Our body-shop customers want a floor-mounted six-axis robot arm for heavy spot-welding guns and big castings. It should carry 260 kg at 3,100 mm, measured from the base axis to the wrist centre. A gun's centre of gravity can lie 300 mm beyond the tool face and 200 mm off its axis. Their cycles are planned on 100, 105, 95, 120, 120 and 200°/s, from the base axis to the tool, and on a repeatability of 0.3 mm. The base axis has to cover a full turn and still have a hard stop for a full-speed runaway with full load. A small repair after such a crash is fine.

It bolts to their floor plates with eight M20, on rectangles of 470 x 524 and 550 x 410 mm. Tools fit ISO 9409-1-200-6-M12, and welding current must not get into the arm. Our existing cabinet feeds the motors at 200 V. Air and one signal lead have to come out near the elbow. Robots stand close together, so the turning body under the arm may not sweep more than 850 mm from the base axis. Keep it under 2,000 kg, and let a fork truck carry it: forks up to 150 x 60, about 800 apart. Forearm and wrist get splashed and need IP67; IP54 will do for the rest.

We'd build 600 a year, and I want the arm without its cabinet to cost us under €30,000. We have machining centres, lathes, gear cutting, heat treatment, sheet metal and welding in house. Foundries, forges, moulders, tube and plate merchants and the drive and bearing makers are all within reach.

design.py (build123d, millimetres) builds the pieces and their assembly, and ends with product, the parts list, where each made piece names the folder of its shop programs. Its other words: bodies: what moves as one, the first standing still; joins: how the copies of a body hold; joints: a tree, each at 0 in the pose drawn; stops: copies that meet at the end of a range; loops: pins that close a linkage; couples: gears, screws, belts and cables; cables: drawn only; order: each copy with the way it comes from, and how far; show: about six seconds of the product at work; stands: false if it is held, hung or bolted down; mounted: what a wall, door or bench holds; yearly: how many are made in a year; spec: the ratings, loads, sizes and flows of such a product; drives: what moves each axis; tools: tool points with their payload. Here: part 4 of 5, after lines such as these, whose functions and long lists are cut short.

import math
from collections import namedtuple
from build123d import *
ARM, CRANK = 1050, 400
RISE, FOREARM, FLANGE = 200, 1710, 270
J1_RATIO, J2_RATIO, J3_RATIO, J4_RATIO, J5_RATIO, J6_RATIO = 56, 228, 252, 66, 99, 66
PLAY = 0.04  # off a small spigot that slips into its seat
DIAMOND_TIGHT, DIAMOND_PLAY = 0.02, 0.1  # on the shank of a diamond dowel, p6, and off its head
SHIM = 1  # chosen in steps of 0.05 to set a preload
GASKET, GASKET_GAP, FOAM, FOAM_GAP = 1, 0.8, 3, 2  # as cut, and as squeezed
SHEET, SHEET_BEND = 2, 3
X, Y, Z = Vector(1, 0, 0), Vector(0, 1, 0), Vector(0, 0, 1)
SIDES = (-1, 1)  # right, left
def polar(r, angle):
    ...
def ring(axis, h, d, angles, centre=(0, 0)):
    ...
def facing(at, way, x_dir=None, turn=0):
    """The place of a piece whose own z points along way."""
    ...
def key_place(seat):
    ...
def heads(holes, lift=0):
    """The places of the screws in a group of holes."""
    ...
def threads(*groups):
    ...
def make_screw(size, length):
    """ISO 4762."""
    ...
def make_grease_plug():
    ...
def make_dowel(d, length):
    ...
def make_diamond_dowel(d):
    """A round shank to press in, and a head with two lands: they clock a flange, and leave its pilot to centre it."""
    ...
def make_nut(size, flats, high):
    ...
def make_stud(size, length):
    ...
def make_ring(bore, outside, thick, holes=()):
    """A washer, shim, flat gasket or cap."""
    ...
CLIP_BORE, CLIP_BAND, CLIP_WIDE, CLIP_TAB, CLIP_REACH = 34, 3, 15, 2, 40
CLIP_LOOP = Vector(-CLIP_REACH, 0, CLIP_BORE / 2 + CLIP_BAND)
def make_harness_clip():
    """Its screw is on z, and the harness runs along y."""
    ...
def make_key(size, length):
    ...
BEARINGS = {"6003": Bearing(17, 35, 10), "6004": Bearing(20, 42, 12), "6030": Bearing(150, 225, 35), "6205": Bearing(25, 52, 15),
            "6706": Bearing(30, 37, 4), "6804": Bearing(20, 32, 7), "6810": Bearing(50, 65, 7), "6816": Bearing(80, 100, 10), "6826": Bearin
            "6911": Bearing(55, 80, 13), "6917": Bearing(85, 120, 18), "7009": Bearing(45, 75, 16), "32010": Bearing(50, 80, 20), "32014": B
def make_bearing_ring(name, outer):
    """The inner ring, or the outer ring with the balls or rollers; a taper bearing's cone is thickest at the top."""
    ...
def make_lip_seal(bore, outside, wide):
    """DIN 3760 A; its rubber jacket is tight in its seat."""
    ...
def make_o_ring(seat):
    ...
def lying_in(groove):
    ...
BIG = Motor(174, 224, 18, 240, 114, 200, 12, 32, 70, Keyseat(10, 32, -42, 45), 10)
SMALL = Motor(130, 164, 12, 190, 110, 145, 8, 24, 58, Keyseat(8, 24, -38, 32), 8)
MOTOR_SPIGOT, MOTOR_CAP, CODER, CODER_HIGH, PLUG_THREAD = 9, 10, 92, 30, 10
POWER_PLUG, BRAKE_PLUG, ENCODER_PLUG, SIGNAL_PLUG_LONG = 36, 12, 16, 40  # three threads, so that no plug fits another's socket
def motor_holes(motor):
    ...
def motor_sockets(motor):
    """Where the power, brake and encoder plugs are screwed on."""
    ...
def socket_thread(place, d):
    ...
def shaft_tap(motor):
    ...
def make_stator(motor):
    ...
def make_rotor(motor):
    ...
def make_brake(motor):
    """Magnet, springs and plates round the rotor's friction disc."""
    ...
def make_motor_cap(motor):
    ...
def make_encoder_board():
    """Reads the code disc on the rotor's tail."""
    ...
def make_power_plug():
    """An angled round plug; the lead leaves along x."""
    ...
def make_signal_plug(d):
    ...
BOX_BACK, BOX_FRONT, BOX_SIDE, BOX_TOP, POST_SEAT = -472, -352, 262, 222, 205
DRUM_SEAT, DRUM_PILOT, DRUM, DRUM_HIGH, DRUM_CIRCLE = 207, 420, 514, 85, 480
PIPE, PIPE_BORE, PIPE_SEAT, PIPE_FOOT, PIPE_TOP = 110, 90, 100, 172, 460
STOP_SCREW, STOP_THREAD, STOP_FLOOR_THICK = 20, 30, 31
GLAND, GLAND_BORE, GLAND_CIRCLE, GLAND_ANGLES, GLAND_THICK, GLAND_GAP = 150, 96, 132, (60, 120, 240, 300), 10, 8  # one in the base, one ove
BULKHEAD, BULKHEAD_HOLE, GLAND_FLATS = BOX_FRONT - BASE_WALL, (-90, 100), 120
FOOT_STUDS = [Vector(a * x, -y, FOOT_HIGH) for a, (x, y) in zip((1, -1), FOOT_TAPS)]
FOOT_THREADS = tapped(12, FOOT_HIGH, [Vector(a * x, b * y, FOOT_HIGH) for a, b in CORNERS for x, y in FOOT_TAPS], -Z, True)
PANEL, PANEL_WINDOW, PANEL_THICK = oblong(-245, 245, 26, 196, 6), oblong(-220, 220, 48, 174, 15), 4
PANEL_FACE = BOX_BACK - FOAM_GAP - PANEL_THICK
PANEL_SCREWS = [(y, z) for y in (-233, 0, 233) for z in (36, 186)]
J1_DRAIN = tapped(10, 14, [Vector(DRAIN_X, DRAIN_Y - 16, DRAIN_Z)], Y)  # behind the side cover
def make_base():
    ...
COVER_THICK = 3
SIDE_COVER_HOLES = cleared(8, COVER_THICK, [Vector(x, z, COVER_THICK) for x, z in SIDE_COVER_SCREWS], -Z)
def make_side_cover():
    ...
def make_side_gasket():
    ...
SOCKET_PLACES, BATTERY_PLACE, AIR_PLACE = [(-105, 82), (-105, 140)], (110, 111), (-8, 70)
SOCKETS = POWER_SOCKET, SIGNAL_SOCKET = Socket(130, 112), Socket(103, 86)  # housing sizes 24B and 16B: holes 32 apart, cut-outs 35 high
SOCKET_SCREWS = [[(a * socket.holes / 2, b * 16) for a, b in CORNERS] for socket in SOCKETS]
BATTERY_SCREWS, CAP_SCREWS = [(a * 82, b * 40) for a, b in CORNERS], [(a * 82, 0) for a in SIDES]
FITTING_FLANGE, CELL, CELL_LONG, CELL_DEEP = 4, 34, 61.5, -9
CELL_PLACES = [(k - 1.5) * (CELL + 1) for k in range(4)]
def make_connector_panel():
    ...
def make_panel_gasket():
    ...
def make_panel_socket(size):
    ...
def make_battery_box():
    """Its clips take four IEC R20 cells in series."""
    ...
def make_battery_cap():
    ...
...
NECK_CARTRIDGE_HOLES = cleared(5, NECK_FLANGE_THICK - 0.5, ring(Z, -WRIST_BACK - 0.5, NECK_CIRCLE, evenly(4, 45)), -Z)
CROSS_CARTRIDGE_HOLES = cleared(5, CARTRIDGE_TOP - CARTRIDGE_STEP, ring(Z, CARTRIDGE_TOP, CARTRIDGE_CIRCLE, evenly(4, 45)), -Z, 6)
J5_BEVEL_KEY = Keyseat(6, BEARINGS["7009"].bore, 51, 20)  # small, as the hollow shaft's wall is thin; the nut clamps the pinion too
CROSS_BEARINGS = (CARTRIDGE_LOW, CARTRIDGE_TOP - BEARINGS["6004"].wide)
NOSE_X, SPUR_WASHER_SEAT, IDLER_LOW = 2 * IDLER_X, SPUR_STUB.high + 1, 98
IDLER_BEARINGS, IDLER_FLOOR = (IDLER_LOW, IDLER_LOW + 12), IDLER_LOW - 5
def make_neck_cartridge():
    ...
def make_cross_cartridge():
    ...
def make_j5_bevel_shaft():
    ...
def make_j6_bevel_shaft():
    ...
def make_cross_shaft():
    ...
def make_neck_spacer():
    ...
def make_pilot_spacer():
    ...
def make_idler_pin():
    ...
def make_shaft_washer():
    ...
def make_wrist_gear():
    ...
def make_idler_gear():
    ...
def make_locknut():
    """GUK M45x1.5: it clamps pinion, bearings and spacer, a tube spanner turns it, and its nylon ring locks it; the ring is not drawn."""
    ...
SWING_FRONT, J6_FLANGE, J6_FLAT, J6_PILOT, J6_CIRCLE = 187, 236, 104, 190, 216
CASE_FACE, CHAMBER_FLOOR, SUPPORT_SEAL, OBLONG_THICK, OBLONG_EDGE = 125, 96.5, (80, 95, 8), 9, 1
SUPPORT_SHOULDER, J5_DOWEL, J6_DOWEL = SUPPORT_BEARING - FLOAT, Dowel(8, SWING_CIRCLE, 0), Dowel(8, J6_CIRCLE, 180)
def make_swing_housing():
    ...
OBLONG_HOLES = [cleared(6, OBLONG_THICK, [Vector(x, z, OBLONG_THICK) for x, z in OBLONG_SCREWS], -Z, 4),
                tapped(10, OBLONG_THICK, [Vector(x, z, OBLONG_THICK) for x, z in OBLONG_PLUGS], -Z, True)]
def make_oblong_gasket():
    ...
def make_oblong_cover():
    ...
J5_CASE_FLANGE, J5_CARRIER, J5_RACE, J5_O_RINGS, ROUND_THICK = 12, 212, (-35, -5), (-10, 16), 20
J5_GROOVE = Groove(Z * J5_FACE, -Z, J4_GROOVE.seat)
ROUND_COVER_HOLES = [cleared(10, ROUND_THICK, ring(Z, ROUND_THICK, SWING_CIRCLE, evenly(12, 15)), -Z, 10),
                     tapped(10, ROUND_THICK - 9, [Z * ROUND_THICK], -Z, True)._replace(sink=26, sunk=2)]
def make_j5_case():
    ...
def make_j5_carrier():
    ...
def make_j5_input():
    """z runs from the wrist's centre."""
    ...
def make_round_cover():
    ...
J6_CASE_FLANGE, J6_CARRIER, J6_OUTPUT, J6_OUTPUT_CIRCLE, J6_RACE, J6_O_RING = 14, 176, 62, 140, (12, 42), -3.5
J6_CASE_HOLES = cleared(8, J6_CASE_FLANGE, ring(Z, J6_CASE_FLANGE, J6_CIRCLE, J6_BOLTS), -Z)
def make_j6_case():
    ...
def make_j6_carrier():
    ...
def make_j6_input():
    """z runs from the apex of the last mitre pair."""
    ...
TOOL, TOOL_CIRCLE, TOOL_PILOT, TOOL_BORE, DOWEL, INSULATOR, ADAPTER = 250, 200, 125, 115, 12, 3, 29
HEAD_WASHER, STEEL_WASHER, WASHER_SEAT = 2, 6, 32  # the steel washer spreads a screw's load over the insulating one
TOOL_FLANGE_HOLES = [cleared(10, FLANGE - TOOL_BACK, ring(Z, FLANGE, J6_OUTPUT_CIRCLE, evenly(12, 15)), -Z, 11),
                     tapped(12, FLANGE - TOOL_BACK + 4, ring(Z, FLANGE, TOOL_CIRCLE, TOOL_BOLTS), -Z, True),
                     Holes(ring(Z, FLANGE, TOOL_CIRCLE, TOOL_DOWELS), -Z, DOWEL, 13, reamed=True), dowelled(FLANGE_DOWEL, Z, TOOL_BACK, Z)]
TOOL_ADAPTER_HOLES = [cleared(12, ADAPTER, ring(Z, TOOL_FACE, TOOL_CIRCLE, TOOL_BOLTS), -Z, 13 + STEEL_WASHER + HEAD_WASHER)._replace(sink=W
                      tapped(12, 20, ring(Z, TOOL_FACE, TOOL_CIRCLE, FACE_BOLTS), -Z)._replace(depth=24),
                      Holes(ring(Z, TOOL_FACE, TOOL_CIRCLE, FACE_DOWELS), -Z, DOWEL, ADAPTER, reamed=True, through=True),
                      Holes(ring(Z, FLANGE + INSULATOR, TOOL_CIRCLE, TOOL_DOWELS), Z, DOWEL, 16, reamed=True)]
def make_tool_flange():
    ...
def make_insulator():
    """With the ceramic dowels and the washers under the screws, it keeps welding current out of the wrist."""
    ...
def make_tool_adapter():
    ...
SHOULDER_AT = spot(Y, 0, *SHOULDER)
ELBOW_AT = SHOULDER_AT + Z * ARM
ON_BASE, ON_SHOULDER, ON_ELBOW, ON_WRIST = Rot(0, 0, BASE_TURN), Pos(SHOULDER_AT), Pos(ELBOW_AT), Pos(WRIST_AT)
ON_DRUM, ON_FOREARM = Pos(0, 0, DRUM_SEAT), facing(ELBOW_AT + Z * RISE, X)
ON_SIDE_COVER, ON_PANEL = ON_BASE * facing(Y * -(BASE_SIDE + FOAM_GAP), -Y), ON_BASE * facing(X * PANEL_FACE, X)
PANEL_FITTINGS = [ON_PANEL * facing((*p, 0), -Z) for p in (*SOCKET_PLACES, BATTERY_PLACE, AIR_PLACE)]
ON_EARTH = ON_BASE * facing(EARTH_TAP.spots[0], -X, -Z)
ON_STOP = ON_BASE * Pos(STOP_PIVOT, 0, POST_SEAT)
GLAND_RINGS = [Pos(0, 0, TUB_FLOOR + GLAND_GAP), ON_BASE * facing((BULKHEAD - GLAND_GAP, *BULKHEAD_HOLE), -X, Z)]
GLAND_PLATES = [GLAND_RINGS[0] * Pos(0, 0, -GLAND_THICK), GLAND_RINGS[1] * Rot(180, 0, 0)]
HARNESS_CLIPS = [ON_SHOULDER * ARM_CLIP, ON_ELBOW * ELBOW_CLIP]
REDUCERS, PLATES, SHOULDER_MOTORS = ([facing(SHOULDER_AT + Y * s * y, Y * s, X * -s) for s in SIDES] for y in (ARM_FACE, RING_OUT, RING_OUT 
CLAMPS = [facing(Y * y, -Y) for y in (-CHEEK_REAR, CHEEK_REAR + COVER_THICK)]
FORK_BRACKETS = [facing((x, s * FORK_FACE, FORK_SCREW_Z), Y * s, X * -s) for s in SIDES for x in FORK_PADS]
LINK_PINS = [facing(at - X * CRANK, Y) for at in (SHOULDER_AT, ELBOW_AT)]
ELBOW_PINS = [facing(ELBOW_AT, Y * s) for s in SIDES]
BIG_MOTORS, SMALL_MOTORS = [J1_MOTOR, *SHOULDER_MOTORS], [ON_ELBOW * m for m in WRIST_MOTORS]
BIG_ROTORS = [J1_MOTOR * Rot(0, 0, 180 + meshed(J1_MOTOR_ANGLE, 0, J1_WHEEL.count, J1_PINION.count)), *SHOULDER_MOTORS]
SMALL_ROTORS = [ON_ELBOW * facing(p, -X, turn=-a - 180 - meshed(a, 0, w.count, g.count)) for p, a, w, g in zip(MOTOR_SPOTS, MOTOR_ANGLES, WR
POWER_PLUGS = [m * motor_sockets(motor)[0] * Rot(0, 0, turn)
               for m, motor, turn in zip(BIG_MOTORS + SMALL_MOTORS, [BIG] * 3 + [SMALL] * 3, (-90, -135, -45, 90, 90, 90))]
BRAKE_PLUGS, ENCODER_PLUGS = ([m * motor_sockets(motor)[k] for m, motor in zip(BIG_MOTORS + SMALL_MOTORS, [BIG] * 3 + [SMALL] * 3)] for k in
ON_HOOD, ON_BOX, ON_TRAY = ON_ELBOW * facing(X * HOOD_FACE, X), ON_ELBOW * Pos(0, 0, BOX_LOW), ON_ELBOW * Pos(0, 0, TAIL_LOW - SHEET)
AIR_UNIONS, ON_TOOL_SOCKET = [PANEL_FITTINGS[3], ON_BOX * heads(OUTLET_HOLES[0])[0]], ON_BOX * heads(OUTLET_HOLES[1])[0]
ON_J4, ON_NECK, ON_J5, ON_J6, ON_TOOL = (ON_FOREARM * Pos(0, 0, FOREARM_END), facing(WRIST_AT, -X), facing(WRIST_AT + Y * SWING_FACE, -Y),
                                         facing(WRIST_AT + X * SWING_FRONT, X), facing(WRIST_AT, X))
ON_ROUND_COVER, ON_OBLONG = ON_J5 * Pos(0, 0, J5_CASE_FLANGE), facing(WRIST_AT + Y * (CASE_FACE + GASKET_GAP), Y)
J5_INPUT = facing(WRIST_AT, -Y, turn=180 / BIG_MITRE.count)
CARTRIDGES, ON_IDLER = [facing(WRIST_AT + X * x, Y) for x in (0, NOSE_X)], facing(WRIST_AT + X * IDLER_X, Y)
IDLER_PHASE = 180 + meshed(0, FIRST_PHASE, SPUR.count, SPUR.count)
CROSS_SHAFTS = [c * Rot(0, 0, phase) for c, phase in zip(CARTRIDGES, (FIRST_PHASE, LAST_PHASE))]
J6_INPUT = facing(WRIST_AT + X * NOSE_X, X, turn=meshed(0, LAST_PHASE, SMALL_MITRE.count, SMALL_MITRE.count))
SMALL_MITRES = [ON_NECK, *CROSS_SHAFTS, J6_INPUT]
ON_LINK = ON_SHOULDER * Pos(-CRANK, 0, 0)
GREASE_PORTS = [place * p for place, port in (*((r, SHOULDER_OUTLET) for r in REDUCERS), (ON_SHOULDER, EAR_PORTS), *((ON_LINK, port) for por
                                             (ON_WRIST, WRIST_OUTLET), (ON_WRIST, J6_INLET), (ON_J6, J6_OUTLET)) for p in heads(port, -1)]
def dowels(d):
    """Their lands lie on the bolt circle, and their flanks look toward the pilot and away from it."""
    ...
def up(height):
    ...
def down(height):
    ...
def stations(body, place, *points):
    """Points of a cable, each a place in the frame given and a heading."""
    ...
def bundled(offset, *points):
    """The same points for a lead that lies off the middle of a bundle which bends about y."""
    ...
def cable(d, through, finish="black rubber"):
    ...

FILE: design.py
def up_the_pipe(start, at, *bend):
    """From the panel through the base's gland, round a slack loop and up the pipe to the turret's gland: 1.2 m are free to twist."""
    low, wide = 66, 170
    slack = [((BULKHEAD - GLAND_GAP, *BULKHEAD_HOLE), X), ((BOX_FRONT, *BULKHEAD_HOLE), X), ((-190, -100, low), X), ((110, -wide, low), X), ((110 + wide / 2, -wide / 2, low), Y), ((110, 0, low), -X)]
    route = [(Vector(p) + Z * at[0] + way.cross(Z) * at[1], way) for p, way in slack]
    return stations("base", ON_BASE, (start, X), *bend, *route, ((*at, PIPE_FOOT - 15), Z)) + stations("turret", Pos(), ((*at, TUB_FLOOR + GLAND_GAP), Z))


def clipped(clip):
    return (clip * Pos(CLIP_LOOP)).position


def packed(d, angle):
    """Where a lead lies in the arm's bundle: side by side with the others round the air hose, so that the clamps' lining grips each."""
    return polar((CLIP_BORE - d) / 2, angle)


def up_the_arm(offset):
    """Past the crank, through the hub of J2, the lower arm and the fork."""
    held = clipped(ARM_CLIP)
    return (stations("turret", ON_SHOULDER, *bundled(offset, ((-305, HARNESS_Y, -340), (0.8, -0.2, 1)), ((-190, HARNESS_Y, -190), X + Z)))
            + stations("lower arm", ON_SHOULDER, *bundled(offset, ((held.X, held.Y, 170), Z), (held, Z), ((75, HARNESS_Y + 30, ARM - 130), Z)))
            + stations("forearm", ON_ELBOW, *bundled(offset, (clipped(ELBOW_CLIP), -X), (clipped(ELBOW_CLIP) - X * 30, -X))))


def to_shoulder_motor(s, kind):
    """The leads of J3 go round behind the room that the link sweeps."""
    window, wide = 790 + 22 * kind, 14 * kind
    behind = [((-110 - wide, 30, 542 + wide), (-1, 0.1, 0)), ((-185 - wide, 105, 505), (0, 1, -0.2)), ((-105, 185 + wide, 535), (1, 0.1, 0.8))]
    last = [[((230, s * 425, 790), (1, 0.7 * s, 0))], [((200, s * 370, 780), (1, 0.1 * s, -0.1)), ((335, s * 379, 778), X)], [((190, s * 480, 785), (1, s, -0.3)), ((320, s * 595, 785), (1, 0.3 * s, 0))]]
    return stations("turret", Pos(), *behind * (s > 0), ((10 + wide, s * 172, 690 + 12 * kind), (0.4, 0.15 * s, 1)), ((57, s * CHEEK_REAR, window), Y * s), *last[kind])


def hook(plug, radius=27):
    """A lead rises inside the hood, and turns inward to a plug that points up and out."""
    end = (plug * Pos(0, 0, SIGNAL_PLUG_LONG)).position - ELBOW_AT
    out = Y * math.copysign(1, end.Y)
    centre = end + (out - Z).normalized() * radius
    return [(centre + out * radius, Z), (centre + Z * radius, -out)]


def to_wrist_motor(k, kind):
    """Out of the elbow's tail, under the motors and up inside the hood."""
    s = -1 if k == 5 else 1
    if k == 3:
        routes = ([((-300, -8, 118), (-1, 0, 0.2)), ((-432, -8, 200), Z), ((-434, 60, 335), (0, 0.4, 1))],
                  [((-242, 70, 120), Y), ((-242, 204, 175), Z), ((-242, 204, 250), Z), ((-215, 135, 368), (0.3, -1, 1))],
                  [((-300, 8, 118), (-1, 0, 0.2)), ((-432, 30, 200), (0, 0.3, 1)), *hook(ENCODER_PLUGS[k])])
    else:
        routes = ([((-290, s * 50, 118), (-1, s, 0)), ((-385, s * 140, 122), (-1, 0.7 * s, 0.2)), ((-436, s * 180, 228), Z)],
                  [((-258, s * 70, 120), Y * s), ((-258, s * 196, 185), Z), ((-258, s * 196, 266), Z), ((-228, s * 194, 298), X)],
                  [((-302, s * 90, 120), (-1, 2 * s, 0)), ((-382, s * 206, 185), Z), *hook(ENCODER_PLUGS[k])])
    return stations("forearm", ON_ELBOW, *routes[kind])


def motor_lead(k, kind):
    y, z = SOCKET_PLACES[kind > 0]
    through = up_the_pipe((PANEL_FACE + 20, y + (11 if kind else 15) * (2.5 - k), z + (0, -8, 8)[kind]), lead_spot(k, kind))
    if k == 0:
        through += stations("turret", Pos(), [((-120, 2, 565), (-1, -0.1, 0)), ((-215, 35, 575), (-1, 0, -0.6)), ((-170, 25, 720), (-1, -0.2, 0.5))][kind])
    elif k < 3:
        through += to_shoulder_motor(SIDES[k - 1], kind)
    else:
        through += up_the_arm(packed(lead_size(k, kind), (0, 144, 252)[k - 3] + (0, -38, 42)[kind])) + to_wrist_motor(k, kind)
    plug, end = (POWER_PLUGS, BRAKE_PLUGS, ENCODER_PLUGS)[kind][k], ((0, 0, SIGNAL_PLUG_LONG), -Z) if kind else ((50, 0, 47), -X)
    return cable(lead_size(k, kind), through + stations("turret" if k < 3 else "forearm", plug, end))


BATTERY_LEAD = cable(4, stations("base", ON_BASE, ((PANEL_FACE + 30, BATTERY_PLACE[0] - 60, 140), X), ((PANEL_FACE + 56, 0, 140), -Y), ((PANEL_FACE + 20, SOCKET_PLACES[1][0] + 38, 140), -X)))
EARTH_LEAD = cable(6, stations("base", ON_BASE, ((PANEL_FACE + 20, SOCKET_PLACES[0][0] - 50, SOCKET_PLACES[0][1]), X))
                   + stations("base", ON_EARTH, ((LUG_LONG, 0, LUG_BARREL / 2), -X)), "green plastic")
AIR_LINE = cable(AIR_HOSE, up_the_pipe((PANEL_FACE + 18, *AIR_PLACE), (0, 0), ((-418, -49, 85), (0, -1, 0.4))) + up_the_arm((0, 0)) + stations("forearm", AIR_UNIONS[1], ((0, 0, -18), Z)), "blue rubber")
TOOL_CABLE = cable(TOOL_LEAD, up_the_pipe((PANEL_FACE + 20, SOCKET_PLACES[1][0] - 38, SOCKET_PLACES[1][1]), TOOL_LEAD_SPOT) + up_the_arm(packed(TOOL_LEAD, 76))
                   + stations("forearm", ON_ELBOW, ((TAIL_END + 8, AIR_OUTLET[0], AIR_OUTLET[1] + 22), -X)) + stations("forearm", ON_TOOL_SOCKET, ((0, 0, -TOOL_SOCKET_BACK), Z)))

if __name__ == "__main__":
    base = make_base()
    cable_pipe = make_cable_pipe()
    stop_post = make_stop_post()
    stop_pin = make_stop_pin()
    screw_m20x100 = make_screw(STOP_SCREW, 100)
    foot_stud = make_stud(12, 70)
    nut_m12 = make_nut(12, 18, 10.8)
    dowel_12x24 = make_diamond_dowel(12)
    dowel_10x20 = make_diamond_dowel(10)
    dowel_8x16 = make_diamond_dowel(8)
    dowel_20x60 = make_dowel(BLOW_DOWEL + DIAMOND_TIGHT, BLOW_DOWEL_LONG)
    side_gasket = make_side_gasket()
    side_cover = make_side_cover()
    screw_m8x16 = make_screw(8, 16)
    panel_gasket = make_panel_gasket()
    connector_panel = make_connector_panel()
    screw_m6x16 = make_screw(6, 16)
    power_socket = make_panel_socket(POWER_SOCKET)
    signal_socket = make_panel_socket(SIGNAL_SOCKET)
    screw_m4x10 = make_screw(4, 10)
    battery_box = make_battery_box()
    cell = make_cell()
    battery_cap = make_battery_cap()
    air_union = make_air_union()
    union_nut = make_nut(16, 24, 8)
    earth_lug = make_earth_lug()
    screw_m6x12 = make_screw(6, 12)
    grease_plug = make_grease_plug()
    j1_reducer_case = make_j1_case()
    j1_reducer_carrier = make_j1_carrier()
    j1_reducer_input = make_j1_input()
    o_ring_420 = make_o_ring(DRUM_PILOT)
    screw_m12x110 = make_screw(12, 110)
    o_ring_380 = make_o_ring(J1_GROOVE.seat)
    o_ring_460 = make_o_ring(TABLE_GROOVE.seat)
    table = make_table()
    stop_dog = make_stop_dog()
    screw_m16x35 = make_screw(16, 35)
    screw_m16x70 = make_screw(16, 70)
    centre_gear = make_centre_gear()
    screw_m8x30 = make_screw(8, 30)
    bearing_6826_inner = make_bearing_ring("6826", False)
    bearing_6826_outer = make_bearing_ring("6826", True)
    turret = make_turret()
    pipe_seal = make_lip_seal(*J1_SEAL)
    screw_m16x120 = make_screw(16, 120)
    screw_m16x80 = make_screw(16, 80)
    gland_plate = make_gland_plate()
    gland_ring = make_gland_ring()
    screw_m6x20 = make_screw(6, 20)
    main_motor_stator = make_stator(BIG)
    main_motor_rotor = make_rotor(BIG)
    main_motor_brake = make_brake(BIG)
    main_motor_encoder_cap = make_motor_cap(BIG)
    main_motor_encoder_board = make_encoder_board()
    o_ring_114 = make_o_ring(BIG.pilot)
    key_10x45 = make_key(10, 45)
    screw_m12x40 = make_screw(12, 40)
    j1_pinion = make_j1_pinion()
    screw_m10x45 = make_screw(10, 45)
    shoulder_reducer_case = make_shoulder_case()
    shoulder_reducer_carrier = make_shoulder_carrier()
    shoulder_reducer_input = make_shoulder_input()
    screw_m10x80 = make_screw(10, 80)
    o_ring_354 = make_o_ring(CASE_PILOT)
    screw_m12x55 = make_screw(12, 55)
    o_ring_236 = make_o_ring(CARRIER_GROOVE.seat)
    shoulder_plate = make_shoulder_plate()
    screw_m16x40 = make_screw(16, 40)
    cable_bracket = make_cable_bracket()
    fork_pocket = make_fork_pocket()
    fork_bracket = make_fork_bracket()
    screw_m12x35 = make_screw(12, 35)
    lower_arm = make_lower_arm()
    screw_m8x12 = make_screw(8, 12)
    crank = make_crank()
    bearing_6030_inner = make_bearing_ring("6030", False)
    bearing_6030_outer = make_bearing_ring("6030", True)
    link = make_link()
    link_shim = make_ring(40.1, 49.8, SHIM)
    link_pin = make_link_pin()
    upper_link_pin = make_upper_link_pin()
    screw_m16x130 = make_screw(16, 130)
    bearing_32010_inner = make_bearing_ring("32010", False)
    bearing_32010_outer = make_bearing_ring("32010", True)
    link_gasket = make_link_gasket()
    link_cap = make_link_cap()
    screw_m5x16 = make_screw(5, 16)
    elbow_housing = make_elbow_housing()
    elbow_seal = make_lip_seal(*ELBOW_SEAL)
    bearing_32014_inner = make_bearing_ring("32014", False)
    bearing_32014_outer = make_bearing_ring("32014", True)
    elbow_shim = make_ring(56.1, 69.8, SHIM)
    elbow_pin = make_elbow_pin()
    screw_m20x140 = make_screw(20, 140)
    elbow_gasket = make_elbow_gasket()
    elbow_cap = make_elbow_cap()
    left_elbow_cap = make_left_elbow_cap()
    harness_clip = make_harness_clip()
    o_ring_230 = make_o_ring(ELBOW_GROOVE.seat)
    wrist_motor_stator = make_stator(SMALL)
    wrist_motor_rotor = make_rotor(SMALL)
    wrist_motor_brake = make_brake(SMALL)
    wrist_motor_encoder_cap = make_motor_cap(SMALL)
    wrist_motor_encoder_board = make_encoder_board()
    o_ring_110 = make_o_ring(SMALL.pilot)
    key_8x32 = make_key(8, 32)
    screw_m8x25 = make_screw(8, 25)
    j4_pinion = make_j4_pinion()
    j5_pinion = make_j5_pinion()
    j6_pinion = make_j6_pinion()
    screw_m8x40 = make_screw(8, 40)
    power_plug = make_power_plug()
    brake_plug = make_signal_plug(BRAKE_PLUG)
    encoder_plug = make_signal_plug(ENCODER_PLUG)
    hood = make_hood()
    hood_front = make_hood_front()
    hood_back = make_hood_back()
    elbow_box = make_elbow_box()
    box_lid = make_box_lid()
    tool_socket = make_tool_socket()
    socket_nut = make_nut(TOOL_SOCKET, 24, 4)
    cable_tray = make_cable_tray()
    forearm = make_forearm()
    screw_m12x45 = make_screw(12, 45)
    j4_gear = make_j4_gear()
    j4_tube = make_j4_tube()
    j5_gear = make_j5_gear()
    j5_tube = make_j5_tube()
    j6_gear = make_j6_gear()
    j6_tube = make_j6_tube()
    j4_sleeve = make_j4_sleeve()
    j5_sleeve = make_j5_sleeve()
    j6_sleeve = make_j6_sleeve()
    j5_steady = make_j5_steady()
    j6_steady = make_j6_steady()
    bearing_6810_inner = make_bearing_ring("6810", False)
    bearing_6810_outer = make_bearing_ring("6810", True)
    bearing_6706_inner = make_bearing_ring("6706", False)
    bearing_6706_outer = make_bearing_ring("6706", True)
    o_ring_70 = make_steady_ring(J5_STEADY)
    o_ring_40 = make_steady_ring(J6_STEADY)
    j4_shaft_seal = make_lip_seal(*J4_SHAFT_SEAL)
    j5_shaft_seal = make_lip_seal(*J5_SHAFT_SEAL)
    j6_shaft_seal = make_lip_seal(*J6_SHAFT_SEAL)
    j4_input_seal = make_lip_seal(*J4_INPUT_SEAL)
    bearing_6917_inner = make_bearing_ring("6917", False)
    bearing_6917_outer = make_bearing_ring("6917", True)
    bearing_6911_inner = make_bearing_ring("6911", False)
    bearing_6911_outer = make_bearing_ring("6911", True)
    bearing_6906_inner = make_bearing_ring("6906", False)
    bearing_6906_outer = make_bearing_ring("6906", True)
    bearing_6205_inner = make_bearing_ring("6205", False)
    bearing_6205_outer = make_bearing_ring("6205", True)
    j4_reducer_case = make_j4_case()
    j4_reducer_carrier = make_j4_carrier()
    j4_reducer_input = make_j4_input()
    o_ring_150 = make_o_ring(J4_GROOVE.seat)
    wrist_body = make_wrist_body()
    screw_m10x40 = make_screw(10, 40)
    wrist_bumper = make_wrist_bumper()
    neck_cartridge = make_neck_cartridge()
    screw_m5x20 = make_screw(5, 20)
    j5_bevel_shaft = make_j5_bevel_shaft()
    bearing_7009_inner = make_bearing_ring("7009", False)
    bearing_7009_outer = make_bearing_ring("7009", True)
    locknut = make_locknut()
    neck_spacer = make_neck_spacer()
    neck_seal = make_lip_seal(*NECK_SEAL)

    j5_mitre_pinion = make_mitre(BIG_MITRE)
    key_6x20 = make_key(6, 20)
    j6_bevel_shaft = make_j6_bevel_shaft()
    bearing_6804_inner = make_bearing_ring("6804", False)
    bearing_6804_outer = make_bearing_ring("6804", True)
    pilot_spacer = make_pilot_spacer()
    j6_neck_seal = make_lip_seal(*J6_NECK_SEAL)
    j6_mitre_gear = make_mitre(SMALL_MITRE, STUB)
    shaft_washer = make_shaft_washer()
    mitre_shim = make_ring(20.1, 23, SHIM)
    neck_shim = make_ring(45.1, 54, SHIM)
    swing_housing = make_swing_housing()
    cross_cartridge = make_cross_cartridge()
    screw_m5x45 = make_screw(5, 45)
    cross_shaft = make_cross_shaft()
    bearing_6004_inner = make_bearing_ring("6004", False)
    bearing_6004_outer = make_bearing_ring("6004", True)
    wrist_seal = make_lip_seal(*SUPPORT_SEAL)
    bearing_6816_inner = make_bearing_ring("6816", False)
    bearing_6816_outer = make_bearing_ring("6816", True)
    wrist_gear = make_wrist_gear()
    idler_gear = make_idler_gear()
    idler_pin = make_idler_pin()
    bearing_6003_inner = make_bearing_ring("6003", False)
    bearing_6003_outer = make_bearing_ring("6003", True)
    screw_m6x35 = make_screw(6, 35)
    oblong_gasket = make_oblong_gasket()
    oblong_cover = make_oblong_cover()
    j5_reducer_case = make_j5_case()
    j5_reducer_carrier = make_j5_carrier()
    j5_reducer_input = make_j5_input()
    j5_mitre_wheel = make_mitre(BIG_MITRE, J5_STUB)
    round_cover = make_round_cover()
    j6_reducer_case = make_j6_case()
    j6_reducer_carrier = make_j6_carrier()
    j6_reducer_input = make_j6_input()
    o_ring_190 = make_o_ring(J6_PILOT)
    tool_flange = make_tool_flange()
    screw_m10x30 = make_screw(10, 30)
    dowel = make_dowel(DOWEL - PLAY / 2, 28)
    insulator = make_insulator()
    tool_adapter = make_tool_adapter()
    insulating_washer = make_ring(12.5, WASHER_SEAT - 0.5, HEAD_WASHER)
    steel_washer = make_ring(13, 30, STEEL_WASHER)
    assembly = Compound(children=[
        ON_BASE * base,  # Base-1
        cable_pipe,  # Cable pipe-1
        ON_STOP * stop_post,  # Stop post-1
        ON_STOP * stop_pin,  # Stop pin-1
        ON_STOP * up(STOP_SCREW_SEAT) * screw_m20x100,  # Screw M20x100-1
        *[ON_BASE * Pos(p + Z * 38) * foot_stud for p in FOOT_STUDS],  # Foot stud
        *[ON_BASE * Pos(p) * nut_m12 for p in FOOT_STUDS],  # Nut M12
        *[p * dowel_12x24 for p in dowels(12)],  # Dowel 12x24
        *[p * dowel_10x20 for p in dowels(10)],  # Dowel 10x20
        *[p * dowel_8x16 for p in dowels(8)],  # Dowel 8x16
        *[Pos(p) * dowel_20x60 for p in ring(Z, TABLE_TOP - BLOW_DOWEL_LONG / 2, TURRET_CIRCLE, BLOW_ANGLES)],  # Dowel 20x60
        ON_SIDE_COVER * up(-FOAM_GAP) * side_gasket,  # Side gasket-1
        ON_SIDE_COVER * side_cover,  # Side cover-1
        *[ON_SIDE_COVER * p * screw_m8x16 for p in heads(SIDE_COVER_HOLES)],  # Screw M8x16
        ON_PANEL * up(PANEL_THICK + FOAM_GAP - FOAM) * panel_gasket,  # Panel gasket-1
        ON_PANEL * connector_panel,  # Connector panel-1
        *[ON_PANEL * facing((*p, 0), -Z) * screw_m6x16 for p in PANEL_SCREWS],  # Screw M6x16
        PANEL_FITTINGS[0] * power_socket,  # Power socket-1
        PANEL_FITTINGS[1] * signal_socket,  # Signal socket-1
        *[f * Pos(*p, FITTING_FLANGE) * screw_m4x10 for f, screws in zip(PANEL_FITTINGS, SOCKET_SCREWS) for p in screws],  # Screw M4x10
        PANEL_FITTINGS[2] * battery_box,  # Battery box-1
        *[PANEL_FITTINGS[2] * Pos(*p, FITTING_FLANGE) * screw_m4x10 for p in BATTERY_SCREWS],  # Screw M4x10
        *[PANEL_FITTINGS[2] * facing((u, -s * CELL_LONG / 2, CELL_DEEP), Y * s) * cell for u, s in zip(CELL_PLACES, SIDES * 2)],  # Cell
        PANEL_FITTINGS[2] * up(FITTING_FLANGE) * battery_cap,  # Battery cap-1
        *[PANEL_FITTINGS[2] * Pos(*p, FITTING_FLANGE + SHEET) * screw_m4x10 for p in CAP_SCREWS],  # Screw M4x10
        *[u * air_union for u in AIR_UNIONS],  # Air union
        *[u * down(-wall) * union_nut for u, wall in zip(AIR_UNIONS, (PANEL_THICK, SHEET))],  # Union nut
        ON_EARTH * earth_lug,  # Earth lug-1
        ON_EARTH * up(LUG_THICK) * screw_m6x12,  # Screw M6x12-1
        ON_BASE * heads(J1_DRAIN)[0] * grease_plug,  # Grease plug-1
        ON_BASE * ON_DRUM * j1_reducer_case,  # J1 reducer case-1
        ON_DRUM * j1_reducer_carrier,  # J1 reducer carrier-1
        ON_DRUM * j1_reducer_input,  # J1 reducer input-1
        ON_DRUM * up(J1_O_RING) * o_ring_420,  # O ring 420-1
        *[ON_BASE * ON_DRUM * p * screw_m12x110 for p in heads(J1_CASE_HOLES)],  # Screw M12x110
        ON_DRUM * lying_in(J1_GROOVE) * o_ring_380,  # O ring 380-1
        lying_in(TABLE_GROOVE) * o_ring_460,  # O ring 460-1
        table,  # Table-1
        stop_dog,  # Stop dog-1
        *[p * screw_m16x35 for p in heads(DOG_HOLES)],  # Screw M16x35
        *[p * screw_m16x70 for p in heads(TABLE_HOLES[0])],  # Screw M16x70
        centre_gear,  # Centre gear-1
        *[p * screw_m8x30 for p in heads(CENTRE_GEAR_HOLES)],  # Screw M8x30
        up(J1_BEARING) * bearing_6826_inner,  # Bearing 6826 inner-1
        up(J1_BEARING) * bearing_6826_outer,  # Bearing 6826 outer-1
        turret,  # Turret-1
        down(J1_SEAL_LOW + J1_SEAL[2]) * pipe_seal,  # Pipe seal-1
        *[p * screw_m16x120 for p in heads(TURRET_HOLES[0])],  # Screw M16x120
        *[p * screw_m16x80 for p in heads(TURRET_HOLES[1])],  # Screw M16x80
        heads(J1_FILLER)[0] * grease_plug,  # Grease plug-2
        *[g * gland_plate for g in GLAND_PLATES],  # Gland plate
        *[g * gland_ring for g in GLAND_RINGS],  # Gland ring
        *[g * p * screw_m6x20 for g in GLAND_RINGS for p in heads(gland_holes(COVER_THICK))],  # Screw M6x20
        *[m * main_motor_stator for m in BIG_MOTORS],  # Main motor stator
        *[m * main_motor_rotor for m in BIG_ROTORS],  # Main motor rotor
        *[m * main_motor_brake for m in BIG_MOTORS],  # Main motor brake
        *[m * main_motor_encoder_cap for m in BIG_MOTORS],  # Main motor encoder cap
        *[m * up(BIG.long + MOTOR_CAP + 12) * main_motor_encoder_board for m in BIG_MOTORS],  # Main motor encoder board
        *[m * up(-MOTOR_SPIGOT / 2) * o_ring_114 for m in BIG_MOTORS],  # O ring 114
        *[m * key_place(BIG.key) * key_10x45 for m in BIG_ROTORS],  # Key 10x45
        *[f * p * screw_m12x40 for f in BIG_MOTORS for p in heads(motor_holes(BIG))],  # Screw M12x40
        BIG_ROTORS[0] * j1_pinion,  # J1 pinion-1
        BIG_ROTORS[0] * down(-BIG.reach - PINION_GRIP) * screw_m10x45,  # Screw M10x45-1
        *[r * shoulder_reducer_case for r in REDUCERS],  # Shoulder reducer case
        *[r * shoulder_reducer_carrier for r in REDUCERS],  # Shoulder reducer carrier
        *[m * shoulder_reducer_input for m in SHOULDER_MOTORS],  # Shoulder reducer input
        *[m * down(-BIG.reach - INPUT_GRIP) * screw_m10x80 for m in SHOULDER_MOTORS],  # Screw M10x80
        *[r * up(SHOULDER_O_RING) * o_ring_354 for r in REDUCERS],  # O ring 354
        *[f * p * screw_m12x55 for f in REDUCERS for p in heads(CASE_HOLES)],  # Screw M12x55
        *[r * lying_in(CARRIER_GROOVE) * o_ring_236 for r in REDUCERS],  # O ring 236
        *[p * shoulder_plate for p in PLATES],  # Shoulder plate
        *[f * p * screw_m16x40 for f in PLATES for p in heads(PLATE_HOLES[0])],  # Screw M16x40
        *[f * p * screw_m16x70 for f in PLATES for p in heads(PLATE_HOLES[1])],  # Screw M16x70
        *[f * p * grease_plug for f in PLATES for p in heads(PLATE_HOLES[-1])],  # Grease plug
        *[c * cable_bracket for c in CLAMPS],  # Cable bracket
        *[facing((x, s * (CHEEK_REAR + COVER_THICK), z), Y * s) * screw_m8x16 for s in SIDES for x, z in CLAMP_SCREWS],  # Screw M8x16
        *[Pos(sum(FORK_PADS) / 2, s * (FORK_FACE + FORK_BRACKET + FORK_TUBE[0] / 2), FORK_LOW + FORK_TUBE[1] / 2) * fork_pocket for s in SIDES],  # Fork pocket
        *[b * fork_bracket for b in FORK_BRACKETS],  # Fork bracket
        *[f * p * screw_m12x35 for f in FORK_BRACKETS for p in heads(FORK_BRACKET_HOLES)],  # Screw M12x35
        ON_SHOULDER * lower_arm,  # Lower arm-1
        *[ON_SHOULDER * p * screw_m8x12 for p in INDEX_SCREWS],  # Screw M8x12
        ON_SHOULDER * crank,  # Crank-1
        facing(SHOULDER_AT + Y * CRANK_BEARING, Y) * bearing_6030_inner,  # Bearing 6030 inner-1
        facing(SHOULDER_AT + Y * CRANK_BEARING, Y) * bearing_6030_outer,  # Bearing 6030 outer-1
        ON_LINK * link,  # Link-1
        *[p * up(floor) * link_shim for p, floor in zip(LINK_PINS, PIN_FLOORS)],  # Link shim
        LINK_PINS[0] * link_pin,  # Link pin-1
        LINK_PINS[1] * upper_link_pin,  # Upper link pin-1
        *[p * q * bearing_32010_inner for q in (down(EYE_IN + BEARINGS["32010"].wide), up(EYE_OUT - BEARINGS["32010"].wide)) for p in LINK_PINS],  # Bearing 32010 inner
        *[p * q * bearing_32010_outer for q in (down(EYE_IN + BEARINGS["32010"].wide), up(EYE_OUT - BEARINGS["32010"].wide)) for p in LINK_PINS],  # Bearing 32010 outer
        *[p * up(EYE_OUT) * screw_m16x130 for p in LINK_PINS],  # Screw M16x130
        LINK_PINS[0] * up(EYE_CAP) * link_gasket,  # Link gasket-1
        LINK_PINS[0] * up(EYE_CAP + GASKET_GAP) * link_cap,  # Link cap-1
        *[LINK_PINS[0] * up(EYE_CAP + GASKET_GAP) * p * screw_m5x16 for p in heads(cap_holes(LINK_CAP))],  # Screw M5x16
        ON_ELBOW * elbow_housing,  # Elbow housing-1
        *[p * up(EAR_SEAL_FLOOR) * elbow_seal for p in ELBOW_PINS],  # Elbow seal
        *[p * up(EAR_FLOOR) * bearing_32014_inner for p in ELBOW_PINS],  # Bearing 32014 inner
        *[p * up(EAR_FLOOR) * bearing_32014_outer for p in ELBOW_PINS],  # Bearing 32014 outer
        *[p * up(LUG_FLOOR) * elbow_shim for p in ELBOW_PINS],  # Elbow shim
        *[p * elbow_pin for p in ELBOW_PINS],  # Elbow pin
        *[p * up(ELBOW_PIN_HEAD + 2) * screw_m20x140 for p in ELBOW_PINS],  # Screw M20x140
        *[p * up(EAR_OUT) * elbow_gasket for p in ELBOW_PINS],  # Elbow gasket
        ELBOW_PINS[0] * up(EAR_OUT + GASKET_GAP) * elbow_cap,  # Elbow cap-1
        ELBOW_PINS[1] * up(EAR_OUT + GASKET_GAP) * left_elbow_cap,  # Left elbow cap-1
        *[f * up(EAR_OUT + GASKET_GAP) * p * screw_m5x16 for f in ELBOW_PINS for p in heads(cap_holes(ELBOW_CAP))],  # Screw M5x16
        *[c * harness_clip for c in HARNESS_CLIPS],  # Harness clip
        *[c * up(CLIP_TAB) * screw_m8x16 for c in HARNESS_CLIPS],  # Screw M8x16
        ON_ELBOW * lying_in(ELBOW_GROOVE) * o_ring_230,  # O ring 230-1
        *[m * wrist_motor_stator for m in SMALL_MOTORS],  # Wrist motor stator
        *[m * wrist_motor_rotor for m in SMALL_ROTORS],  # Wrist motor rotor
        *[m * wrist_motor_brake for m in SMALL_MOTORS],  # Wrist motor brake
        *[m * wrist_motor_encoder_cap for m in SMALL_MOTORS],  # Wrist motor encoder cap
        *[m * up(SMALL.long + MOTOR_CAP + 12) * wrist_motor_encoder_board for m in SMALL_MOTORS],  # Wrist motor encoder board
        *[m * up(-MOTOR_SPIGOT / 2) * o_ring_110 for m in SMALL_MOTORS],  # O ring 110
        *[m * key_place(SMALL.key) * key_8x32 for m in SMALL_ROTORS],  # Key 8x32
        *[f * p * screw_m8x25 for f in SMALL_MOTORS for p in heads(motor_holes(SMALL))],  # Screw M8x25
        SMALL_ROTORS[0] * j4_pinion,  # J4 pinion-1
        SMALL_ROTORS[1] * j5_pinion,  # J5 pinion-1
        SMALL_ROTORS[2] * j6_pinion,  # J6 pinion-1
        *[m * down(-SMALL.reach - PINION_GRIP) * screw_m8x40 for m in SMALL_ROTORS],  # Screw M8x40
        *[p * power_plug for p in POWER_PLUGS],  # Power plug
        *[p * brake_plug for p in BRAKE_PLUGS],  # Brake plug
        *[p * encoder_plug for p in ENCODER_PLUGS],  # Encoder plug
        ON_HOOD * up(HOOD_BACK - HOOD_FACE) * hood,  # Hood-1
        ON_HOOD * hood_front,  # Hood front-1
        ON_HOOD * up(HOOD_BACK - HOOD_FACE - SHEET) * hood_back,  # Hood back-1
        *[ON_HOOD * p * screw_m6x12 for p in heads(HOOD_HOLES)],  # Screw M6x12
        ON_BOX * elbow_box,  # Elbow box-1
        *[ON_BOX * up(z) * box_lid for z in (-SHEET, BOX_HIGH - BOX_LOW)],  # Box lid
        *[ON_BOX * p * screw_m6x12 for p in heads(BOX_HOLES)],  # Screw M6x12
        ON_TOOL_SOCKET * tool_socket,  # Tool socket-1
        ON_TOOL_SOCKET * down(-SHEET) * socket_nut,  # Socket nut-1
        ON_TRAY * cable_tray,  # Cable tray-1
        *[ON_TRAY * p * screw_m6x12 for p in heads(TRAY_HOLES[0])],  # Screw M6x12
        *[ON_ELBOW * heads(port, -2)[0] * grease_plug for port in (ELBOW_INLET, ELBOW_DRAIN)],  # Grease plug
        ON_FOREARM * forearm,  # Forearm-1
        ON_FOREARM * heads(FOREARM_PORT)[0] * grease_plug,  # Grease plug-7
        *[ON_FOREARM * p * screw_m12x45 for p in heads(FOREARM_HOLES[0])],  # Screw M12x45
        ON_FOREARM * j4_gear,  # J4 gear-1
        ON_FOREARM * j4_tube,  # J4 tube-1
        ON_FOREARM * j5_gear,  # J5 gear-1
        ON_FOREARM * j5_tube,  # J5 tube-1
        ON_FOREARM * j6_gear,  # J6 gear-1
        ON_FOREARM * j6_tube,  # J6 tube-1

        *[ON_FOREARM * up(z) * j4_sleeve for z in (J4_TUBE.start, tube_ends(J4_TUBE)[1])],  # J4 sleeve
        *[ON_FOREARM * up(z) * j5_sleeve for z in (J5_TUBE.start, tube_ends(J5_TUBE)[1])],  # J5 sleeve
        *[ON_FOREARM * up(z) * j6_sleeve for z in (J6_TUBE.start, tube_ends(J6_TUBE)[1])],  # J6 sleeve
        ON_FOREARM * j5_steady,  # J5 steady-1
        ON_FOREARM * j6_steady,  # J6 steady-1
        *[ON_FOREARM * up(z) * bearing_6810_inner for z in steady_bearings(J5_STEADY)],  # Bearing 6810 inner
        *[ON_FOREARM * up(z) * bearing_6810_outer for z in steady_bearings(J5_STEADY)],  # Bearing 6810 outer
        *[ON_FOREARM * up(z) * bearing_6706_inner for z in steady_bearings(J6_STEADY)],  # Bearing 6706 inner
        *[ON_FOREARM * up(z) * bearing_6706_outer for z in steady_bearings(J6_STEADY)],  # Bearing 6706 outer
        *[ON_FOREARM * up(z) * o_ring_70 for z in steady_rings(J5_STEADY)],  # O ring 70
        *[ON_FOREARM * up(z) * o_ring_40 for z in steady_rings(J6_STEADY)],  # O ring 40
        ON_FOREARM * down(REAR_SEAL + J4_SHAFT_SEAL[2]) * j4_shaft_seal,  # J4 shaft seal-1
        ON_FOREARM * down(J5_SEAL_LOW + J5_SHAFT_SEAL[2]) * j5_shaft_seal,  # J5 shaft seal-1
        ON_FOREARM * down(J6_SEAL_LOW + J6_SHAFT_SEAL[2]) * j6_shaft_seal,  # J6 shaft seal-1
        *[p * j4_input_seal for p in (ON_FOREARM * up(FRONT_SEAL), ON_J4 * down(J4_CARRIER_SEAL + J4_INPUT_SEAL[2]))],  # J4 input seal
        ON_FOREARM * up(SHAFT_BEARING) * bearing_6917_inner,  # Bearing 6917 inner-1
        ON_FOREARM * up(SHAFT_BEARING) * bearing_6917_outer,  # Bearing 6917 outer-1
        ON_FOREARM * up(J4_WHEEL.low) * bearing_6911_inner,  # Bearing 6911 inner-1
        ON_FOREARM * up(J4_WHEEL.low) * bearing_6911_outer,  # Bearing 6911 outer-1
        ON_FOREARM * up(J5_WHEEL.low) * bearing_6906_inner,  # Bearing 6906 inner-1
        ON_FOREARM * up(J5_WHEEL.low) * bearing_6906_outer,  # Bearing 6906 outer-1
        ON_FOREARM * up(TAIL_BEARING) * bearing_6205_inner,  # Bearing 6205 inner-1
        ON_FOREARM * up(TAIL_BEARING) * bearing_6205_outer,  # Bearing 6205 outer-1
        ON_J4 * j4_reducer_case,  # J4 reducer case-1
        ON_J4 * j4_reducer_carrier,  # J4 reducer carrier-1
        ON_J4 * down(0) * j4_reducer_input,  # J4 reducer input-1
        ON_J4 * up(J4_O_RING) * o_ring_236,  # O ring 236-3
        *[ON_J4 * p * screw_m12x40 for p in heads(J4_CASE_HOLES)],  # Screw M12x40
        ON_J4 * lying_in(J4_GROOVE) * o_ring_150,  # O ring 150-1
        ON_WRIST * wrist_body,  # Wrist body-1
        *[ON_WRIST * p * screw_m8x40 for p in heads(WRIST_HOLES[0])],  # Screw M8x40
        *[ON_WRIST * p * screw_m10x40 for p in heads(WRIST_HOLES[1])],  # Screw M10x40
        *[ON_WRIST * facing(Z * s * BUMPER_SEAT, Z * s) * wrist_bumper for s in SIDES],  # Wrist bumper
        ON_NECK * neck_cartridge,  # Neck cartridge-1
        *[ON_NECK * p * screw_m5x20 for p in heads(NECK_CARTRIDGE_HOLES)],  # Screw M5x20
        ON_NECK * j5_bevel_shaft,  # J5 bevel shaft-1
        *[ON_NECK * up(z) * bearing_7009_inner for z in NECK_BEARINGS],  # Bearing 7009 inner
        *[ON_NECK * up(z) * bearing_7009_outer for z in NECK_BEARINGS],  # Bearing 7009 outer
        ON_NECK * up(NUT_SEAT) * locknut,  # Locknut-1
        ON_NECK * neck_spacer,  # Neck spacer-1
        ON_NECK * down(NECK_GAP[0] + NECK_SEAL[2]) * neck_seal,  # Neck seal-1
        ON_NECK * j5_mitre_pinion,  # J5 mitre pinion-1
        ON_NECK * up(BIG_MITRE.back - SHIM) * neck_shim,  # Neck shim-1
        ON_NECK * key_place(J5_BEVEL_KEY) * key_6x20,  # Key 6x20-1
        ON_NECK * j6_bevel_shaft,  # J6 bevel shaft-1
        *[ON_NECK * up(z) * bearing_6804_inner for z in PILOT_BEARINGS],  # Bearing 6804 inner
        *[ON_NECK * up(z) * bearing_6804_outer for z in PILOT_BEARINGS],  # Bearing 6804 outer
        ON_NECK * pilot_spacer,  # Pilot spacer-1
        ON_NECK * down(PILOT_SEAL + J6_NECK_SEAL[2]) * j6_neck_seal,  # J6 neck seal-1
        *[m * j6_mitre_gear for m in SMALL_MITRES],  # J6 mitre gear
        *[m * up(SMALL_MITRE.back - SHIM) * mitre_shim for m in SMALL_MITRES],  # Mitre shim
        *[m * down(SMALL_MITRE.front) * shaft_washer for m in SMALL_MITRES],  # Shaft washer
        *[m * down(SMALL_MITRE.front - WASHER_THICK) * screw_m6x16 for m in SMALL_MITRES],  # Screw M6x16
        ON_WRIST * swing_housing,  # Swing housing-1
        *[c * cross_cartridge for c in CARTRIDGES],  # Cross cartridge
        *[f * p * screw_m5x45 for f in CARTRIDGES for p in heads(CROSS_CARTRIDGE_HOLES)],  # Screw M5x45
        *[c * cross_shaft for c in CROSS_SHAFTS],  # Cross shaft
        *[c * up(y) * bearing_6004_inner for c in CARTRIDGES for y in CROSS_BEARINGS],  # Bearing 6004 inner
        *[c * up(y) * bearing_6004_outer for c in CARTRIDGES for y in CROSS_BEARINGS],  # Bearing 6004 outer
        CARTRIDGES[0] * up(SUPPORT_SHOULDER - SUPPORT_SEAL[2]) * wrist_seal,  # Wrist seal-1
        CARTRIDGES[0] * up(SUPPORT_BEARING) * bearing_6816_inner,  # Bearing 6816 inner-1
        CARTRIDGES[0] * up(SUPPORT_BEARING) * bearing_6816_outer,  # Bearing 6816 outer-1
        *[c * wrist_gear for c in CROSS_SHAFTS],  # Wrist gear
        *[c * up(SPUR_WASHER_SEAT) * shaft_washer for c in CROSS_SHAFTS],  # Shaft washer
        *[c * up(SPUR_WASHER_SEAT + WASHER_THICK) * screw_m6x16 for c in CROSS_SHAFTS],  # Screw M6x16
        ON_IDLER * Rot(0, 0, IDLER_PHASE) * idler_gear,  # Idler gear-1
        ON_IDLER * idler_pin,  # Idler pin-1
        *[ON_IDLER * up(y) * bearing_6003_inner for y in IDLER_BEARINGS],  # Bearing 6003 inner
        *[ON_IDLER * up(y) * bearing_6003_outer for y in IDLER_BEARINGS],  # Bearing 6003 outer
        ON_IDLER * up(IDLER_LOW + 18) * screw_m6x35,  # Screw M6x35-1
        ON_OBLONG * up(-GASKET_GAP) * oblong_gasket,  # Oblong gasket-1
        ON_OBLONG * oblong_cover,  # Oblong cover-1
        *[ON_OBLONG * p * screw_m6x16 for p in heads(OBLONG_HOLES[0])],  # Screw M6x16
        *[ON_OBLONG * Pos(p + Z) * grease_plug for p in OBLONG_HOLES[1].spots],  # Grease plug
        ON_J5 * j5_reducer_case,  # J5 reducer case-1
        ON_J5 * j5_reducer_carrier,  # J5 reducer carrier-1
        J5_INPUT * j5_reducer_input,  # J5 reducer input-1
        *[ON_J5 * up(z) * o_ring_230 for z in J5_O_RINGS],  # O ring 230
        ON_J5 * lying_in(J5_GROOVE) * o_ring_150,  # O ring 150-2
        J5_INPUT * j5_mitre_wheel,  # J5 mitre wheel-1
        J5_INPUT * up(BIG_MITRE.back - SHIM) * mitre_shim,  # Mitre shim-5
        J5_INPUT * down(BIG_MITRE.front) * shaft_washer,  # Shaft washer-7
        J5_INPUT * down(BIG_MITRE.front - WASHER_THICK) * screw_m6x16,  # Screw M6x16-21
        ON_ROUND_COVER * round_cover,  # Round cover-1
        *[ON_ROUND_COVER * p * screw_m10x40 for p in heads(ROUND_COVER_HOLES[0])],  # Screw M10x40
        ON_ROUND_COVER * up(ROUND_THICK - 1) * grease_plug,  # Grease plug-11
        *[p * grease_plug for p in GREASE_PORTS],  # Grease plug
        ON_J6 * j6_reducer_case,  # J6 reducer case-1
        ON_J6 * j6_reducer_carrier,  # J6 reducer carrier-1
        J6_INPUT * j6_reducer_input,  # J6 reducer input-1
        ON_J6 * up(J6_O_RING) * o_ring_190,  # O ring 190-1
        *[ON_J6 * p * screw_m8x25 for p in heads(J6_CASE_HOLES)],  # Screw M8x25
        ON_TOOL * tool_flange,  # Tool flange-1
        *[ON_TOOL * p * screw_m10x30 for p in heads(TOOL_FLANGE_HOLES[0])],  # Screw M10x30
        *[ON_TOOL * Pos(p - Z * 11) * dowel for p in TOOL_FLANGE_HOLES[2].spots],  # Dowel
        ON_TOOL * up(FLANGE) * insulator,  # Insulator-1
        ON_TOOL * tool_adapter,  # Tool adapter-1
        *[ON_TOOL * p * insulating_washer for p in heads(TOOL_ADAPTER_HOLES[0])],  # Insulating washer
        *[ON_TOOL * p * steel_washer for p in heads(TOOL_ADAPTER_HOLES[0], HEAD_WASHER)],  # Steel washer
        *[ON_TOOL * p * screw_m12x40 for p in heads(TOOL_ADAPTER_HOLES[0], HEAD_WASHER + STEEL_WASHER)],  # Screw M12x40
    ])

YELLOW, GREY, BLACK, RED, BLACKENED, DARK_STEEL = "#f7d900 paint", "#4a4d50 paint", "#232326 paint", "#d8140e plastic", "blackened steel", "#6b6462 steel"
MAIN_MOTOR = "AC servo motor 200 V 5.5 kW, 40 Nm, peak 115 Nm, 4000 rpm, with 70 Nm spring brake for 90 V, thermal switch and absolute encoder"
WRIST_MOTOR = "AC servo motor 200 V 2.7 kW, 12 Nm, peak 46 Nm, 4000 rpm, with 12 Nm spring brake for 90 V, thermal switch and absolute encoder"
J1_REDUCER = f"hollow cycloidal reducer with main bearings and seal, 7000 Nm, ratio {J1_RATIO}"
SHOULDER_REDUCER = f"cycloidal reducer with main bearings and seal, 8000 Nm, ratio {J2_RATIO} for J2 and {J3_RATIO} for J3"
J4_REDUCER = f"hollow cycloidal reducer with main bearings and seal, 1800 Nm, ratio {J4_RATIO}"
J5_REDUCER = f"cycloidal reducer with main bearings and seal, 1800 Nm, ratio {J5_RATIO}"
J6_REDUCER = f"cycloidal reducer with main bearings and seal, 900 Nm, ratio {J6_RATIO}"

product = {
    "name": "Six-axis heavy robot arm, 260 kg at 3,100 mm",
    "yearly": 600,
    "pieces": {
        "Base": {"folder": "base", "material": "cast iron", "finish": GREY, "threads": threads(FOOT_THREADS)},
        "Cable pipe": {"folder": "cable_pipe", "material": "structural steel S355", "finish": BLACKENED},
        "Stop post": {"folder": "stop_post", "material": "cast steel", "finish": BLACK},
        "Stop pin": {"folder": "stop_pin", "material": "alloy steel 42CrMo4", "finish": BLACKENED},
        "Screw M20x100": {"bought": "ISO4762 M20x100", "finish": BLACKENED},
        "Foot stud": {"bought": "ROD M12x70", "finish": "zinc steel"},
        "Nut M12": {"bought": "ISO4032 M12", "finish": "zinc steel"},
        "Dowel 12x24": {"bought": "diamond dowel pin, hardened and ground, shank 12 p6 x 12, head 11.9 x 12", "finish": "steel", "material": "alloy steel 42CrMo4"},
        "Dowel 10x20": {"bought": "diamond dowel pin, hardened and ground, shank 10 p6 x 10, head 9.9 x 10", "finish": "steel", "material": "alloy steel 42CrMo4"},
        "Dowel 8x16": {"bought": "diamond dowel pin, hardened and ground, shank 8 p6 x 8, head 7.9 x 8", "finish": "steel", "material": "alloy steel 42CrMo4"},
        "Dowel 20x60": {"bought": "hardened dowel pin ISO 8734 20 m6 x 60", "finish": "steel", "material": "alloy steel 42CrMo4"},
        "Screw M16x80": {"bought": "ISO4762 M16x80", "finish": BLACKENED},
        "Side gasket": {"folder": "side_gasket", "material": "foam", "finish": "black rubber"},
        "Side cover": {"folder": "side_cover", "material": "mild steel S235", "finish": GREY},
        "Screw M8x16": {"bought": "ISO4762 M8x16", "finish": BLACKENED},
        "Panel gasket": {"folder": "panel_gasket", "material": "foam", "finish": "black rubber"},
        "Connector panel": {"folder": "connector_panel", "material": "mild steel S235", "finish": GREY},
        "Screw M6x16": {"bought": "ISO4762 M6x16", "finish": BLACKENED},
        "Power socket": {"bought": "keyed panel socket with its gasket, size 24B, 18 power contacts and earth, 500 V 70 A, peak 100 A", "finish": "grey paint", "grams": 450},
        "Signal socket": {"bought": "keyed panel socket with its gasket, size 16B, 72 contacts, 250 V 10 A", "finish": "grey paint", "grams": 280},
        "Screw M4x10": {"bought": "ISO4762 M4x10", "finish": BLACKENED},
        "Battery box": {"bought": "panel battery holder for four D cells, 6 V, with a 0.5 A fuse and a diode", "finish": "black plastic", "grams": 180},
        "Cell": {"bought": "alkaline cell LR20 1.5 V", "finish": "blue paint", "grams": 140},
        "Battery cap": {"bought": "sealing cap of the D cell holder", "finish": "black plastic", "grams": 55},
        "Air union": {"bought": "bulkhead air union M16x1.5, bore 10", "finish": "brass", "grams": 60, "threads": [{"male": True, "d": 16, "pitch": 1.5, "from": (0, 0, 0), "to": (0, 0, -18)}]},
        "Union nut": {"bought": "thin nut ISO 8675 M16x1.5", "finish": "brass", "grams": 18, "threads": [{"male": False, "d": 16, "pitch": 1.5, "from": (0, 0, 0), "to": (0, 0, 8)}]},
        "Earth lug": {"bought": "ring terminal DIN 46234 6-10, crimped on the earth lead", "finish": "tin", "material": "copper"},
        "Screw M6x12": {"bought": "ISO4762 M6x12", "finish": BLACKENED},
        "Grease plug": {"bought": "ISO4026 M10x10", "finish": BLACKENED},
        "J1 reducer case": {"bought": J1_REDUCER, "finish": GREY, "grams": 52000},
        "J1 reducer carrier": {"bought": J1_REDUCER, "finish": "steel", "grams": 80000, "threads": threads(J1_CARRIER_TAPS)},
        "J1 reducer input": {"bought": J1_REDUCER, "finish": "steel", "grams": 12000, "threads": threads(J1_INPUT_TAPS)},
        "O ring 420": {"bought": "ORING 415.2x3", "finish": "black rubber", "material": "rubber NBR"},
        "Screw M12x110": {"bought": "ISO4762 M12x110", "finish": BLACKENED},
        "O ring 380": {"bought": "ORING 375.2x3", "finish": "black rubber", "material": "rubber NBR"},
        "O ring 460": {"bought": "ORING 455.2x3", "finish": "black rubber", "material": "rubber NBR"},
        "Table": {"folder": "table", "material": "ductile iron", "finish": YELLOW},
        "Stop dog": {"folder": "stop_dog", "material": "structural steel S355", "finish": YELLOW},
        "Screw M16x35": {"bought": "ISO4762 M16x35", "finish": BLACKENED},
        "Screw M16x70": {"bought": "ISO4762 M16x70", "finish": BLACKENED},
        "Centre gear": {"folder": "centre_gear", "material": "alloy steel 42CrMo4", "finish": "steel"},
        "Screw M8x30": {"bought": "ISO4762 M8x30", "finish": BLACKENED},
        "Bearing 6826 inner": {"bought": "ball bearing 6826", "finish": "steel", "material": "bearing steel 100Cr6"},
        "Bearing 6826 outer": {"bought": "ball bearing 6826", "finish": "steel", "material": "bearing steel 100Cr6"},
        "Turret": {"folder": "turret", "material": "ductile iron", "finish": YELLOW},
        "Pipe seal": {"bought": "shaft seal DIN 3760 A 110x140x12", "finish": "black rubber", "material": "rubber NBR"},
        "Screw M16x120": {"bought": "ISO4762 M16x120", "finish": BLACKENED},
        "Gland plate": {"folder": "gland_plate", "material": "rubber NBR", "finish": "black rubber"},
        "Gland ring": {"folder": "gland_ring", "material": "mild steel S235", "finish": BLACK},
        "Screw M6x20": {"bought": "ISO4762 M6x20", "finish": BLACKENED},
        "Main motor stator": {"bought": MAIN_MOTOR, "finish": "#2c2a26 paint", "grams": 17000, "threads": [socket_thread(p, d) for p, d in zip(motor_sockets(BIG), (POWER_PLUG, BRAKE_PLUG))]},
        "Main motor rotor": {"bought": MAIN_MOTOR, "finish": "steel", "grams": 8500, "threads": threads(shaft_tap(BIG))},
        "Main motor brake": {"bought": MAIN_MOTOR, "finish": "zinc steel", "grams": 3500},
        "Main motor encoder cap": {"bought": MAIN_MOTOR, "finish": RED, "grams": 900, "threads": [socket_thread(motor_sockets(BIG)[2], ENCODER_PLUG)]},
        "Main motor encoder board": {"bought": MAIN_MOTOR, "finish": "green plastic", "grams": 25},
        "O ring 114": {"bought": "ORING 109.2x3", "finish": "black rubber", "material": "rubber NBR"},
        "Key 10x45": {"bought": "parallel key DIN 6885 A 10x8x45", "finish": "steel", "material": "steel C45"},
        "Screw M12x40": {"bought": "ISO4762 M12x40", "finish": BLACKENED},
        "J1 pinion": {"folder": "j1_pinion", "material": "case-hardening steel 16MnCr5", "finish": "steel"},
        "Screw M10x45": {"bought": "ISO4762 M10x45", "finish": BLACKENED},
        "Shoulder reducer case": {"bought": SHOULDER_REDUCER, "finish": BLACKENED, "grams": 27000, "threads": threads(SHOULDER_OUTLET)},
        "Shoulder reducer carrier": {"bought": SHOULDER_REDUCER, "finish": "steel", "grams": 72000, "threads": threads(CARRIER_TAPS)},
        "Shoulder reducer input": {"bought": SHOULDER_REDUCER, "finish": "steel", "grams": 1300},
        "Screw M10x80": {"bought": "ISO4762 M10x80", "finish": BLACKENED},
        "O ring 354": {"bought": "ORING 349.2x3", "finish": "black rubber", "material": "rubber NBR"},
        "Screw M12x55": {"bought": "ISO4762 M12x55", "finish": BLACKENED},
        "O ring 236": {"bought": "ORING 231.2x3", "finish": "black rubber", "material": "rubber NBR"},
        "Shoulder plate": {"folder": "shoulder_plate", "material": "ductile iron", "finish": YELLOW},
        "Screw M16x40": {"bought": "ISO4762 M16x40", "finish": BLACKENED},
        "Cable bracket": {"folder": "cable_bracket", "material": "mild steel S235", "finish": YELLOW},
        "Fork pocket": {"folder": "fork_pocket", "material": "structural steel S355", "finish": BLACK},
        "Fork bracket": {"folder": "fork_bracket", "material": "structural steel S355", "finish": BLACK},
        "Screw M12x35": {"bought": "ISO4762 M12x35", "finish": BLACKENED},
        "Lower arm": {"folder": "lower_arm", "material": "ductile iron", "finish": YELLOW},
